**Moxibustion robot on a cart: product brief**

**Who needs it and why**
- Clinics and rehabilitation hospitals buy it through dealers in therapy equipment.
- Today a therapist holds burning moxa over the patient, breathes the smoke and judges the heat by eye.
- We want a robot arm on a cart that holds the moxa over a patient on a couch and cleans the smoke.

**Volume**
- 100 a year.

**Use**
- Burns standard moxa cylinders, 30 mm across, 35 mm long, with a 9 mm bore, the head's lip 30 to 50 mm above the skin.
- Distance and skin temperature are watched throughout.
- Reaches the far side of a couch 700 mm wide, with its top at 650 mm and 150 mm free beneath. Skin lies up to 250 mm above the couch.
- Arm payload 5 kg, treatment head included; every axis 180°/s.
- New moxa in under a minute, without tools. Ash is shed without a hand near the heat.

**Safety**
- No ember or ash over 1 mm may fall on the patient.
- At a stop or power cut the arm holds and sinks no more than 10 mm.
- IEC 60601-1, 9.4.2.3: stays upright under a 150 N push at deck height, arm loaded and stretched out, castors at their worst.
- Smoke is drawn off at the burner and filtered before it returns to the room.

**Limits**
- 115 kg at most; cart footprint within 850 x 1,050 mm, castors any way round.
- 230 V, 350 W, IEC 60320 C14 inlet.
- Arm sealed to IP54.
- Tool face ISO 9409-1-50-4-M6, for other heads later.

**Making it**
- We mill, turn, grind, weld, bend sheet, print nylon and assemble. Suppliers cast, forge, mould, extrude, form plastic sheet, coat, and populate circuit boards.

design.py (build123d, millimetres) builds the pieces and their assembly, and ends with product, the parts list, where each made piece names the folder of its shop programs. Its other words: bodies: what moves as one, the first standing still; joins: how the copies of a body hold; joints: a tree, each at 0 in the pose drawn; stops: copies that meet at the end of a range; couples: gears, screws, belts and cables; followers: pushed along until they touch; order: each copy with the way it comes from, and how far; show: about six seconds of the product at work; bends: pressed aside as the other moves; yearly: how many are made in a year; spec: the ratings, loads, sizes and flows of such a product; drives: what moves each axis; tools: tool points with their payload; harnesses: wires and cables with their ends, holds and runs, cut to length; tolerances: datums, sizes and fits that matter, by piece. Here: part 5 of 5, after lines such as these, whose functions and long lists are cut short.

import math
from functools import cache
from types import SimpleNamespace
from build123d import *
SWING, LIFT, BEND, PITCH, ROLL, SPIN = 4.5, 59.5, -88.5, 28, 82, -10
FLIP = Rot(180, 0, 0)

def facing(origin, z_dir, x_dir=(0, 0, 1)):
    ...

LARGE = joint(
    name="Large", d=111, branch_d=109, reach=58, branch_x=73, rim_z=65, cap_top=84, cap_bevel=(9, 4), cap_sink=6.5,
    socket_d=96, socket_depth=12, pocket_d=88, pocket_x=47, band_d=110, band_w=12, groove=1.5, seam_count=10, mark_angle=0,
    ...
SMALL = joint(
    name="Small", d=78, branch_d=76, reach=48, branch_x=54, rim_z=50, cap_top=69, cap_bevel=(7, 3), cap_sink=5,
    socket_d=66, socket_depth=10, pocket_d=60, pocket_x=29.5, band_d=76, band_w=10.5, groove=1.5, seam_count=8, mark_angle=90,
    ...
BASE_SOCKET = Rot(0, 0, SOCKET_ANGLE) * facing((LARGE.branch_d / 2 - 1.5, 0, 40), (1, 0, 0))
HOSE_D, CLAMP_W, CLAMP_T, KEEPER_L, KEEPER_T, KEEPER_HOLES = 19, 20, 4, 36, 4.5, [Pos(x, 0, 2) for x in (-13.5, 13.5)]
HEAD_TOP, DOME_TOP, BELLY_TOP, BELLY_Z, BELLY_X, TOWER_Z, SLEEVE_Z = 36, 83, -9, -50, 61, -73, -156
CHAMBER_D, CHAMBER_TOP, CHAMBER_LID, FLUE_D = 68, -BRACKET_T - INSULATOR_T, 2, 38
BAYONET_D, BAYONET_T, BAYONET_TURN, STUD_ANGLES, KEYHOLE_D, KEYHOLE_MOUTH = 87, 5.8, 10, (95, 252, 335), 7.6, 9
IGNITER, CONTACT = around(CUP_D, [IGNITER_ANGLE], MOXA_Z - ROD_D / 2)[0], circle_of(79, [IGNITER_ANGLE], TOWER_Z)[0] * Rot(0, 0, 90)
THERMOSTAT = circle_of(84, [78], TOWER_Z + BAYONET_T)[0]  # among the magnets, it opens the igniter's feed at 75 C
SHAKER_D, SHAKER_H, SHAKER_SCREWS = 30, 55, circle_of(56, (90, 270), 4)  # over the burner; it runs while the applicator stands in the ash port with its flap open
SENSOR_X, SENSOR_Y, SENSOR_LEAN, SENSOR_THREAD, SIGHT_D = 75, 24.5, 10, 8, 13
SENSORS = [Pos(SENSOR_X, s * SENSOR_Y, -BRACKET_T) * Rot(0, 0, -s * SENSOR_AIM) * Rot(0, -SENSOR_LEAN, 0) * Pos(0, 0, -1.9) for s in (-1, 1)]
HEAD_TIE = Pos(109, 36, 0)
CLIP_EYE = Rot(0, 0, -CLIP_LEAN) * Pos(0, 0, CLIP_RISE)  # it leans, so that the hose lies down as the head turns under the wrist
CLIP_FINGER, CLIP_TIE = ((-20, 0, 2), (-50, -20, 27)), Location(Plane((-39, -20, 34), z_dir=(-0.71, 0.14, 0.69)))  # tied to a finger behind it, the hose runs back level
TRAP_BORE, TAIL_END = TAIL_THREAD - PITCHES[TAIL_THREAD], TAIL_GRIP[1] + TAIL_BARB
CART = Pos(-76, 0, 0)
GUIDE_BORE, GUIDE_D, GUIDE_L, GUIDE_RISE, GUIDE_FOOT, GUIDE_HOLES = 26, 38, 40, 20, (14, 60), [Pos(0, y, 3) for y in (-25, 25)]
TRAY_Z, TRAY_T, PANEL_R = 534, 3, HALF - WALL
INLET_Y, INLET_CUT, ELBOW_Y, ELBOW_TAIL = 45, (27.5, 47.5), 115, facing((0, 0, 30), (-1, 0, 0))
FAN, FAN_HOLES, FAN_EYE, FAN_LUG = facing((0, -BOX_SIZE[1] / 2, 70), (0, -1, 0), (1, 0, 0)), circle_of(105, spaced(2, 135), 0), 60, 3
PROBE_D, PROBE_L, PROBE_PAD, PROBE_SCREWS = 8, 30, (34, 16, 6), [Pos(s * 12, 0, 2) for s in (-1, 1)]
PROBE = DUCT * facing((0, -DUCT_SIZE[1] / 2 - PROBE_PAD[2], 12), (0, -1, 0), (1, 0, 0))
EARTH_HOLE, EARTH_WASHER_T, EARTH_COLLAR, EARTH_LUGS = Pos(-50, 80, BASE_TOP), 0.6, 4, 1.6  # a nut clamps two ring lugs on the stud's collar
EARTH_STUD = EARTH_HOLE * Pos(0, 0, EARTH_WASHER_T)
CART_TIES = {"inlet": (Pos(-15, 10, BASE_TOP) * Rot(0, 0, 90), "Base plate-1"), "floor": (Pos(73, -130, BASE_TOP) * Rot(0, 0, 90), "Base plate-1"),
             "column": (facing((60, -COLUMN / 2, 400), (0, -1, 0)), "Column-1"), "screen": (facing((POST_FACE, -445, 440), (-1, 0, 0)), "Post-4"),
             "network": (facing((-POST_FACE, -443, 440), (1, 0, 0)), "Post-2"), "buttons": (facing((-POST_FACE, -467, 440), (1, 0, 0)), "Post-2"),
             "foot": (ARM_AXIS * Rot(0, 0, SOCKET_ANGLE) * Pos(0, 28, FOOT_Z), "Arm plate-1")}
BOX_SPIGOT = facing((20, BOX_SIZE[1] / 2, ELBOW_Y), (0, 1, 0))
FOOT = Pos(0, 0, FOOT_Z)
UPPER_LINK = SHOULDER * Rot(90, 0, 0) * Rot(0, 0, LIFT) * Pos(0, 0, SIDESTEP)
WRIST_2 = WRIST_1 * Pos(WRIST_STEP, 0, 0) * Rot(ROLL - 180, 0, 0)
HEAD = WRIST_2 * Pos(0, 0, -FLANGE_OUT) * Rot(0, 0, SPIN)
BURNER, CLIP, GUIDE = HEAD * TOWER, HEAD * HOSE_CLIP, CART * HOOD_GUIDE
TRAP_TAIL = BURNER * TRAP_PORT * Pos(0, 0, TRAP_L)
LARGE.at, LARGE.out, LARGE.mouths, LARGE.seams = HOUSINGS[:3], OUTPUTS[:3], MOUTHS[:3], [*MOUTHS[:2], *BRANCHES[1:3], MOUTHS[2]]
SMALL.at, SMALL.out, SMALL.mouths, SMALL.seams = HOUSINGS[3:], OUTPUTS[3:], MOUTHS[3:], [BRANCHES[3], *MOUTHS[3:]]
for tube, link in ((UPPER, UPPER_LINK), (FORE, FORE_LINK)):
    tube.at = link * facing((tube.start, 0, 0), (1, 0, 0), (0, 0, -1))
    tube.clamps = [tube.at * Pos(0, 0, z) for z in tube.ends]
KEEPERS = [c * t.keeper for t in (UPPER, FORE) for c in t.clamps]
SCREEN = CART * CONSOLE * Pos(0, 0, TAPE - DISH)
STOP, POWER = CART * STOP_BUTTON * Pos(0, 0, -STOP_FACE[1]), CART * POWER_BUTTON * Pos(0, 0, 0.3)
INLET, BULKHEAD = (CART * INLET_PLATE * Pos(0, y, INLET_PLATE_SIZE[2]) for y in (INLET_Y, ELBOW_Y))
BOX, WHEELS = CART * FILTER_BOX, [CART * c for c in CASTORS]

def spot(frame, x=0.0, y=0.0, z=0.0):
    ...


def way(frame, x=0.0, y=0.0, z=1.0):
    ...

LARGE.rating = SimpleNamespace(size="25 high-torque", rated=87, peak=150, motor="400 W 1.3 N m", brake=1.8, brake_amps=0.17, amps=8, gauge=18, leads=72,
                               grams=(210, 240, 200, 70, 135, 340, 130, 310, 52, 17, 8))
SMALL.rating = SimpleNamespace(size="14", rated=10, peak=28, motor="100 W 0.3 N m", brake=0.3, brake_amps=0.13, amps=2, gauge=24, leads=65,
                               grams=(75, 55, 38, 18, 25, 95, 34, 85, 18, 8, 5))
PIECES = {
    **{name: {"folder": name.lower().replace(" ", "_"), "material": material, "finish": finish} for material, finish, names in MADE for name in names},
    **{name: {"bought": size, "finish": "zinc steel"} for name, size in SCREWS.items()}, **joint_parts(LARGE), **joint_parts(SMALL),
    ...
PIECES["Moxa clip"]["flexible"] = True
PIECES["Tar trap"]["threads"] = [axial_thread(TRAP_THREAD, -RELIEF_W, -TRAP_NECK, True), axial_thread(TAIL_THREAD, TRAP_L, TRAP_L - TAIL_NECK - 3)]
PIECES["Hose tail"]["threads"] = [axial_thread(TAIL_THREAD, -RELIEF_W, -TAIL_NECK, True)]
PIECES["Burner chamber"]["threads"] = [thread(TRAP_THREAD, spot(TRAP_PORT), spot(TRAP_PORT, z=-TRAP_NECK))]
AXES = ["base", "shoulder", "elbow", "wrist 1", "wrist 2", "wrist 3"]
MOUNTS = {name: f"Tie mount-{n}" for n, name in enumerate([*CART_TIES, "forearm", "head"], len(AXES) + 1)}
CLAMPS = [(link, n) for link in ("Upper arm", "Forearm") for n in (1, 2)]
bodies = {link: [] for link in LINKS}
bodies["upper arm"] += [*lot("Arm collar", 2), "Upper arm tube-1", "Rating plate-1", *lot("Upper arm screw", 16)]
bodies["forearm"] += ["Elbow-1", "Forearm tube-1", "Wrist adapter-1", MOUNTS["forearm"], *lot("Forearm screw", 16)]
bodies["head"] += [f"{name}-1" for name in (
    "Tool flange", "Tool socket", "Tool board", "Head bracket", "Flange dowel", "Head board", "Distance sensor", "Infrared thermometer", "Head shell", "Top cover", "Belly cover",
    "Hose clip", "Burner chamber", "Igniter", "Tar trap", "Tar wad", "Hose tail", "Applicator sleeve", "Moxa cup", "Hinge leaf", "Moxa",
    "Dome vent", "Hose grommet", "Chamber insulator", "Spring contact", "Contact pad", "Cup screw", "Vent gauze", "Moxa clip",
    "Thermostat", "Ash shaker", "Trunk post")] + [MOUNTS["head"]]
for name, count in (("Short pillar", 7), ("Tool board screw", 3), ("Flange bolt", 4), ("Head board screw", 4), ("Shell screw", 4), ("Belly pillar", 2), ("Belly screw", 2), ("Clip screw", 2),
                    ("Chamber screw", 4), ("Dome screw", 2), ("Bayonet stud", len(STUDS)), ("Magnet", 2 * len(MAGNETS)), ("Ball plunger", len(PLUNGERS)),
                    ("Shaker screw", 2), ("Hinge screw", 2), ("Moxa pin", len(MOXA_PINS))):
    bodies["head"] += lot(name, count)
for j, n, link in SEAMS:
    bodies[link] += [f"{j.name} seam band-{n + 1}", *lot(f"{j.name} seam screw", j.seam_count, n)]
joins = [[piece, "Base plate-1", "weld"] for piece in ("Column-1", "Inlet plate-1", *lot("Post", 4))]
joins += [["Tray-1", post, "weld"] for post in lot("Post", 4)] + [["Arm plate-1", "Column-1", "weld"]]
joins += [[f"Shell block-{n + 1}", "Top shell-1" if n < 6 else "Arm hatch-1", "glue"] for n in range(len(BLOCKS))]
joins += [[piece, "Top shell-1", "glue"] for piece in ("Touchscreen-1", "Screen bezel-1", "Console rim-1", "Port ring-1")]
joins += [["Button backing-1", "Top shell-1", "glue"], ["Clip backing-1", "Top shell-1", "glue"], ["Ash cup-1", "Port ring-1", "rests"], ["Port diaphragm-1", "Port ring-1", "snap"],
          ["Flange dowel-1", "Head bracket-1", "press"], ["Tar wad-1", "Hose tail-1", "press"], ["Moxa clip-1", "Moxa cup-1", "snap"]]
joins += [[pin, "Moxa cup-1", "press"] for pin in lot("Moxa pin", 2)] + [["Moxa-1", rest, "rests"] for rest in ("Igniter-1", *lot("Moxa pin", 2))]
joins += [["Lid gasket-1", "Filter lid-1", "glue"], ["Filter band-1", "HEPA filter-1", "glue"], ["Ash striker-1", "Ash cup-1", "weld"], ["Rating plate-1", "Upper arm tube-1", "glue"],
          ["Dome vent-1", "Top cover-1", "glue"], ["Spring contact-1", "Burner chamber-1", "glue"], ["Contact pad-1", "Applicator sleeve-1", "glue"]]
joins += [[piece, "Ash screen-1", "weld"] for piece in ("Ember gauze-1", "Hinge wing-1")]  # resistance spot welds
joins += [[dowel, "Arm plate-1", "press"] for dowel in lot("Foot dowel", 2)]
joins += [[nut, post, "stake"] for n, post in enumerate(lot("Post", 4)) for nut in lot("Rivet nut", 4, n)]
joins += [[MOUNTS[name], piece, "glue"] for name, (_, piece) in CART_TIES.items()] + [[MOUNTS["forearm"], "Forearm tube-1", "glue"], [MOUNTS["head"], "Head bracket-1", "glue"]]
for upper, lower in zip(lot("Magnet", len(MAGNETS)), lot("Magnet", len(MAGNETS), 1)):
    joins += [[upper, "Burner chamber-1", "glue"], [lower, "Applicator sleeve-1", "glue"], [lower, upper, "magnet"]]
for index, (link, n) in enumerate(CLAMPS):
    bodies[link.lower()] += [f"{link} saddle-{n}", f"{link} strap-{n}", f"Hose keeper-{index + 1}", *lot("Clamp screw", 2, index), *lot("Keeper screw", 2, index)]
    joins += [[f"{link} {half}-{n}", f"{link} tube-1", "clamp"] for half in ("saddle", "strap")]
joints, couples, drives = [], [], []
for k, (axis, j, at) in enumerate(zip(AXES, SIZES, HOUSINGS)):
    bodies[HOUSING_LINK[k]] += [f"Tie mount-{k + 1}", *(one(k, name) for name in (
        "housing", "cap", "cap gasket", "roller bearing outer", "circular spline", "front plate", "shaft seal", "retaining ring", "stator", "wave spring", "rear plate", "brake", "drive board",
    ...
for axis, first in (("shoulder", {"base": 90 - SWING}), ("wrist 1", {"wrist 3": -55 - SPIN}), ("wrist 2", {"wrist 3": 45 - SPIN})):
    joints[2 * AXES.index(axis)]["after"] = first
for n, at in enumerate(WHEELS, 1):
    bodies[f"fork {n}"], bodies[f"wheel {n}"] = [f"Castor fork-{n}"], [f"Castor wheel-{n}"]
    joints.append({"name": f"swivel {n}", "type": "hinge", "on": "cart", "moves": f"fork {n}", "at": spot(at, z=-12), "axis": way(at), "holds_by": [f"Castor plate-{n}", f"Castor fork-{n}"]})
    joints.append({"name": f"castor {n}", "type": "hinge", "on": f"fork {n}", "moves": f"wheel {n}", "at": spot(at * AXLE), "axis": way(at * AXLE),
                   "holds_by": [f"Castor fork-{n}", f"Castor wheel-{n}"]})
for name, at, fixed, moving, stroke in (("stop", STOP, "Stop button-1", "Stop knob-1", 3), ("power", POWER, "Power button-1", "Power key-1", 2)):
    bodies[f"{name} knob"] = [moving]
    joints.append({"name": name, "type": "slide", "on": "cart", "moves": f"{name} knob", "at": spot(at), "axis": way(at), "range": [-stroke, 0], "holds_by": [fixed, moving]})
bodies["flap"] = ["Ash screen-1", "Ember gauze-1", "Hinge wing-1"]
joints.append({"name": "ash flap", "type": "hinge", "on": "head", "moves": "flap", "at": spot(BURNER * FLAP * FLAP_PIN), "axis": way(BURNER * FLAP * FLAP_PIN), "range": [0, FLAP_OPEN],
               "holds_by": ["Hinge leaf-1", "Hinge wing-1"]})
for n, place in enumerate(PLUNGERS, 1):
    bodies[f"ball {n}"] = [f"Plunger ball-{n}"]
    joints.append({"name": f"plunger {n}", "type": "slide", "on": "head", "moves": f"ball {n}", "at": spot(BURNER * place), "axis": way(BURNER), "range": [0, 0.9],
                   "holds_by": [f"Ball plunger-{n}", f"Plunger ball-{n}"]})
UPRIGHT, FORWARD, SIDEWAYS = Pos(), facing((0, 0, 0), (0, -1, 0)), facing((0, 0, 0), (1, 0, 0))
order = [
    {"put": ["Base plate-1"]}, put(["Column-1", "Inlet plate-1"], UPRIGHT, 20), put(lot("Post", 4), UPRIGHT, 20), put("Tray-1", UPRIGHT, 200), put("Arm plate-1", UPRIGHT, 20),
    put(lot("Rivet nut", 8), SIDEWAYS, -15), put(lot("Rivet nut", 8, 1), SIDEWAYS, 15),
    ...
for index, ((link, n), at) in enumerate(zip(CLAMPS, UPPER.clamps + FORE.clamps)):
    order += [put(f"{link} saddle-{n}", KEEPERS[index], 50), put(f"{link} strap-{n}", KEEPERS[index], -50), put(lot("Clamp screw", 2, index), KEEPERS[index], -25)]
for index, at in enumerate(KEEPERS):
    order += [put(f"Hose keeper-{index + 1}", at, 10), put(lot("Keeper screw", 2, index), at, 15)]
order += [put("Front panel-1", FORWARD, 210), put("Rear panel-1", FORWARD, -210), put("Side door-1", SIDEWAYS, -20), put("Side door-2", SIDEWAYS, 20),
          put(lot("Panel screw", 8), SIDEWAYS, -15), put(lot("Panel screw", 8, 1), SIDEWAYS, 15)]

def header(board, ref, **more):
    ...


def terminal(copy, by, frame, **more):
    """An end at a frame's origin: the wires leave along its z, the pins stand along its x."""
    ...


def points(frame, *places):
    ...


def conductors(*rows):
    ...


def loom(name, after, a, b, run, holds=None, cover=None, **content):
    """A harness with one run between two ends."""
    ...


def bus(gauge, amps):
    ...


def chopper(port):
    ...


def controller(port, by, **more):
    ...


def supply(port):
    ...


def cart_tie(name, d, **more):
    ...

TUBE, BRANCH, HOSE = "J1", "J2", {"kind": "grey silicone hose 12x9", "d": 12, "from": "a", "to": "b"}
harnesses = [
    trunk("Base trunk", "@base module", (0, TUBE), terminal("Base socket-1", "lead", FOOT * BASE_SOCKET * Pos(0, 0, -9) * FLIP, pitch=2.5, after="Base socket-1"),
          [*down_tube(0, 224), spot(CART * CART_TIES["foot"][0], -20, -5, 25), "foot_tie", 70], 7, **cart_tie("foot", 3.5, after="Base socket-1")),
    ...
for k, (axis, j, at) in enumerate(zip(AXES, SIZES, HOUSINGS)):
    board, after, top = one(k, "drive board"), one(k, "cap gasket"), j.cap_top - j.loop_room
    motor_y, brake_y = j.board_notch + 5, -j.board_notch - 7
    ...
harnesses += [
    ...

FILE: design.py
    {"name": "Chamber leads", "after": "Chamber screw-1",
     "ends": {"contact": terminal("Spring contact-1", "lead", BURNER * CONTACT * Pos(0, 0, BAYONET_T + 3), pitch=2.5),
              "thermostat": terminal("Thermostat-1", "lead", BURNER * THERMOSTAT * Pos(0, 0, 8), pitch=2), "board": header("Head board-1", "J4")},
     "holds": {"fork": {"at": spot(BURNER * CONTACT, z=CHAMBER_TOP - TOWER_Z), "along": way(HEAD)},
               "tie": {"tie": MOUNTS["head"], "at": spot(HEAD * HEAD_TIE, z=5.5), "along": way(HEAD, 1, 0, 0)}},
     "runs": [["contact", 56, "fork"], ["thermostat", 68, spot(BURNER * Rot(0, 0, 53), 42, 0, -35), "fork"],
              {"via": ["fork", 72, *points(HEAD, (152, 22, 14), (135, 32, 14)), "tie", 50, *points(HEAD, (99, 33, 14), (93, 23, 27)), "board"], "cover": "sleeve"}],
     "wires": [[net, pin, f"board.{n}", f"AWG24 PTFE {colour}", 1.05] for n, (net, pin, colour) in enumerate((
         ("GLOW", "contact.1", "white"), ("GND", "contact.2", "black"), ("SAFE", "thermostat.1", "yellow"), ("+24V", "thermostat.2", "red")), 1)]},
    loom("Shaker leads", "Head board screw-1", terminal("Ash shaker-1", "lead", BURNER * facing((-SHAKER_D / 2, 0, 40), (-1, 0, 0), (0, 1, 0)), pitch=1.6), header("Head board-1", "J5"), [40],
         wires=conductors(("SHAKER", "AWG26 PTFE red", 0.3), ("GND", "AWG26 PTFE black", 0.3))),
    *(loom(f"{name} leads", "Head board screw-1", terminal(f"{name}-1", "lead", HEAD * place * Pos(0, 0, SENSOR_THREAD) * Rot(0, 0, 90), pitch=1.2),
           header("Head board-1", ref, keyed="each lead reaches only its own header"), [42, spot(HEAD, 66, 0.9 * place.position.Y, 23)],
           wires=conductors(("SENSE24", "AWG26 PTFE brown", 0.03), ("GND", "AWG26 PTFE blue", 0.03), (line, "AWG26 PTFE black", 0.01)))
      for name, place, ref, line in zip(("Distance sensor", "Infrared thermometer"), SENSORS, ("J2", "J3"), ("DISTANCE_IN", "HEAT_IN"))),
    {"name": "Mains", "after": "Box screw-1",
     "ends": {"inlet": terminal("Mains inlet-1", "spade 4.8", INLET * Pos(0, 0, -24) * FLIP, pitch=8), "controller": controller("mains", "ferrule", pitch=7),
              "earth": terminal("Earth stud-1", "ring M5", CART * EARTH_STUD * facing((0, 0, EARTH_COLLAR), (0.4, -1, 0)))},
     "holds": {"fork": {"at": spot(CART * CART_TIES["inlet"][0], 22, 0, 6.3), "along": [0, -1, 0]}, **cart_tie("inlet", 5.4), **cart_tie("floor", 5.4)},
     "runs": [["inlet", 105, "fork"], ["earth", 55, "fork"], ["fork", 23, "inlet_tie"],
              {"via": ["inlet_tie", 180, spot(CART, 20, -68, 124), "floor_tie", 360, *points(CART, (72, -280, 135), (70, -340, 255)), "controller"], "cover": "sleeve"}],
     "wires": [["L", "inlet.1", "controller.1", "0.75 mm2 brown", 3], ["N", "inlet.2", "controller.2", "0.75 mm2 blue", 3],
               ["PE", "inlet.3", "earth.1", "0.75 mm2 green-yellow"], ["PE", "earth.1", "controller.3", "0.75 mm2 green-yellow"]]},
    loom("Supply feed", "Box screw-1", controller("outlet", "ferrule", pitch=7), supply("mains"), [165, spot(CART, 104, -310, 262)], cover="sleeve",
         wires=conductors(("L", "0.75 mm2 brown", 0.3), ("N", "0.75 mm2 blue", 0.3), ("PE", "0.75 mm2 green-yellow", 0))),
    loom("Fan leads", "Box screw-1", supply("fan"), terminal("Fan-1", "lead", BOX * FAN * Rot(0, 0, 35) * facing((45, 0, 12), (1, 0, 0)), pitch=1.6), [110, spot(CART, 80, -218, 245)],
         wires=conductors(("+24V", "AWG24 red", 1.6), ("0V", "AWG24 black", 1.6))),
    loom("Draught sensor leads", "Box screw-1", terminal("Draught sensor-1", "lead", BOX * PROBE * Pos(0, 0, PROBE_L), pitch=1.6), controller("draught", "pluggable 3.81 3"),
         [195, *points(CART, (-95, -315, 170), (-102, -348, 250))], cover="twisted",
         wires=conductors(("SENSE24", "AWG24 brown", 0.07), ("GND", "AWG24 blue", 0.07), ("FLOW", "AWG24 black", 0.01))),
    loom("Chopper link", "Box screw-1", controller("arm", "pluggable 5.08 4", keyed="coding pins"), chopper("in"), [175, spot(CART, 0, -330, 270)], cover="twisted", wires=bus(16, 7)),
    loom("Arm cable", "Base socket-1", terminal("Base socket-1", "M12 power", FOOT * BASE_SOCKET * Pos(0, 0, 14), after="@console"), chopper("arm"),
         [440, *points(CART, (-25, -160, 700), (30, -140, 535)), "column_tie", 400, *points(CART, (55, -130, 315), (28, -260, 290))], cart_tie("column", 8),
         cables=[{"kind": "4x1.0 screened cable", "d": 8, "from": "a", "to": "b",
                  "cores": [[net, str(n), str(n), colour, amps] for n, (net, colour, amps) in enumerate((("+48V", "brown", 7), ("GND", "blue", 7), ("CANH", "white", 0.05), ("CANL", "black", 0.05)), 1)]}]),
    loom("Screen supply", "@console", terminal("Touchscreen-1", "pluggable 3.81 2", SCREEN * Pos(40, 0, -30) * FLIP), supply("screen"), [325, spot(CART, 95, -455, TRAY_Z), "screen_tie", 400, spot(CART, 118, -310, 325)],
         cart_tie("screen", 3.5), "twisted", wires=conductors(("+24V", "AWG20 red", 0.5), ("0V", "AWG20 black", 0.5))),
    loom("Screen network", "@console", terminal("Touchscreen-1", "RJ45", SCREEN * Pos(-20, 0, -30) * FLIP), controller("network", "RJ45"),
         [315, spot(CART, -90, -450, TRAY_Z), "network_tie", 260], cart_tie("network", 5.5), cables=[{"kind": "Cat6", "d": 5.5, "from": "a", "to": "b"}]),
    {"name": "Buttons", "after": "@console",
     "ends": {"stop": terminal("Stop button-1", "ferrule", STOP * Pos(0, 0, -30) * FLIP, pitch=4), "power": terminal("Power button-1", "solder", POWER * Pos(0, 0, -26) * FLIP, pitch=5),
              "controller": controller("buttons", "pluggable 3.81 6")},
     "holds": cart_tie("buttons", 5),
     "runs": [{"via": via, "cover": "braid"} for via in (["stop", 350, spot(CART, -100, -472, TRAY_Z), "buttons_tie"], ["power", 345, spot(CART, -100, -485, TRAY_Z), "buttons_tie"],
                                                         ["buttons_tie", 245, "controller"])],
     "wires": [[net, pin, f"controller.{n}", f"AWG22 {colour}", 0.05] for n, (net, pin, colour) in enumerate((
         ("STOP_A1", "stop.1", "red"), ("STOP_A2", "stop.2", "orange"), ("STOP_B1", "stop.3", "yellow"), ("STOP_B2", "stop.4", "white"),
         ("ON_1", "power.1", "violet"), ("ON_2", "power.2", "grey")), 1)]},
    loom("Filter hose", "Box screw-1", terminal("Bulkhead elbow-1", "fitting", BULKHEAD * Pos(0, 0, -32) * FLIP), terminal("Filter box-1", "fitting", BOX * BOX_SPIGOT * Pos(0, 0, 20)), [195],
         cables=[HOSE]),
]
# The smoke hose leans out of each saddle toward the loop that takes the next joint's travel: so many degrees off the tube, and aside
HOSE_LEANS = [(-15, 24), (18, -22), (-10, -20), (19, 22)]
hose_holds = {f"saddle{n}": {"by": f"{link} saddle-{copy}", "at": spot(at, z=-HOSE_D / 2), "along": way(at, math.tan(math.radians(aside)), -1, math.tan(math.radians(off)))}
              for n, ((link, copy), at, (off, aside)) in enumerate(zip(CLAMPS, KEEPERS, HOSE_LEANS), 1)}
hose_holds["clip"] = {"by": "Hose clip-1", "at": spot(CLIP * CLIP_EYE), "along": way(CLIP * CLIP_EYE, 0, 1, 0)}
hose_holds["finger"] = {"tie": "Hose clip-1", "at": spot(CLIP * CLIP_TIE), "along": way(CLIP * CLIP_TIE)}
BASE_BOW = [1360, *points(CART, (115, 188, 240), (195, 190, 320), (165, 192, 420), (35, 192, 495), (-95, 160, 585)), *points(GUIDE, *((0, n * GUIDE_L / 2, GUIDE_RISE) for n in range(-2, 2))),
            *points(UPRIGHT, (-170, 130, 805), (-165, 100, 870), (-150, 55, 920), (-140, 10, 945), (-120, -35, 955), (-100, -80, 950), (-70, -115, 940), (-35, -135, 950))]
ELBOW_LOOP = [425, *points(UPPER_LINK, (375, 75, 10), (425, 75, 5), (475, 70, -10), (510, 60, -30), (535, 40, -65), (535, 20, -100), (520, 0, -135), (495, -25, -160))]
# The loop over the wrists bows out behind them, where it holds the length that their travel needs
WRIST_LOOP = [680, *points(WRIST_2, (-95, 130, 100), (-60, 170, 105), (-30, 205, 115), (10, 225, 130), (45, 215, 135), (60, 175, 130),
                           (60, 125, 110), (45, 70, 85), (35, 20, 60), (20, -20, 25), (0, -50, -20))]
HEAD_CURL = [225, *points(HEAD, (-80, -70, 15), (-110, -70, 15), (-130, -50, 0), (-125, -25, -25), (-100, -5, -35), (-70, 0, -35))]
harnesses.append(loom(
    "Smoke hose", "Panel screw-16", terminal("Bulkhead elbow-1", "fitting", BULKHEAD * ELBOW_TAIL * Pos(0, 0, 30)),
    terminal("Hose tail-1", "fitting", TRAP_TAIL * Pos(0, 0, TAIL_END), after="Hose tail-1"),
    [*BASE_BOW, "saddle1", 224, "saddle2", *ELBOW_LOOP, "saddle3", 248, "saddle4", *WRIST_LOOP, "clip", 51.5, "finger", *HEAD_CURL], hose_holds, "grey conduit 14", cables=[HOSE]))

# Plumb over the ash port, and down until the sleeve's lip is 64 mm under the port ring's seat and the flap stands open by 50 degrees
PORT_POSES = [(-117.3, *pose, ROLL - 90, 70) for pose in ((69.7, -46.3, 22.4), (68.2, -53.5, 13.7), (65.3, -58.6, 5.7), (61.2, -62.9, -2.7), (54.3, -67.2, -13.9))]

product = {
    "name": "Moxibustion robot: six-axis collaborative arm on a cart",
    "yearly": 100,
    "pieces": PIECES, "bodies": bodies, "joins": joins, "joints": joints, "couples": couples, "drives": drives, "order": order, "harnesses": harnesses,
    "followers": [{"joint": "ash flap", "between": ["Ash screen-1", "Ash striker-1"], "toward": -1}],
    "stops": [{"joint": "ash flap", "at": 0, "between": ["Ash screen-1", "Moxa cup-1"]}],
    "bends": [["Port diaphragm-1", piece] for piece in ("Applicator sleeve-1", "Moxa cup-1", "Igniter-1")],
    # Held to js6, the seats of the wave generators and the encoder rings stay tight in their H7 bores; at h8 the wire tube stays free in its bush
    "tolerances": {f"{j.name} {piece}": {"features": [{"at": [d / 2, 0, z], "size": size} for d, z, size in seats]} for j in (LARGE, SMALL) for piece, seats in (
        ("wire tube", [(j.tube_end, j.encoder_top - 1, "js6"), (j.shank_d, j.ring_z, "h8")]),
        ("rotor shaft", [(j.end_d, j.spline_z + 2, "js6"), (j.ring_seat, j.shaft_top - 1.5, "js6")]))},
    "tools": [{"on": "Tool flange-1", "at": spot(HEAD), "payload_kg": 5}],  # the arm's rating, of which the head takes 1.6 kg
    "show": [{"move": dict(zip(AXES, pose)), "seconds": seconds} for pose, seconds in (
        ((-28, -14, 20, 6, -8, 40), 0.7), ((24, -14, 20, 6, -8, -20), 0.8), ((10, 2, -10, -8, -20, 20), 0.6), ((-12, -8, 8, 10, 6, 90), 0.7),
        ((-12, 4, 6, 10, -8, 90), 0.3), ((-12, -8, 8, 0, -8, 90), 0.3), ((-152, 4, 15, -8, 0, 30), 1.2), (PORT_POSES[0], 0.6),
        *((pose, 0.2) for pose in PORT_POSES[1:] + PORT_POSES[::-1]), ((0, 0, 0, 0, 0, 0), 1.1))],
    # 21 kg of arm; the masses of head and cart are estimated, and so is the warmth that 35 W of smouldering moxa give the chamber
    # The igniter's tip glows at about 800 C while it lights the moxa, and the air goes on through hose, filters and blower; neither is listed
    "spec": {"grams": 110000, "volts": 230, "watts": 350, "hot": {"Moxa-1": 550, "Burner chamber-1": 65},
             "flows": [{"of": "air", "in": spot(BURNER, 30, 0, SLEEVE_Z + 5), "out": spot(TRAP_TAIL, z=TAIL_END - 2), "bore": 5}]},
}
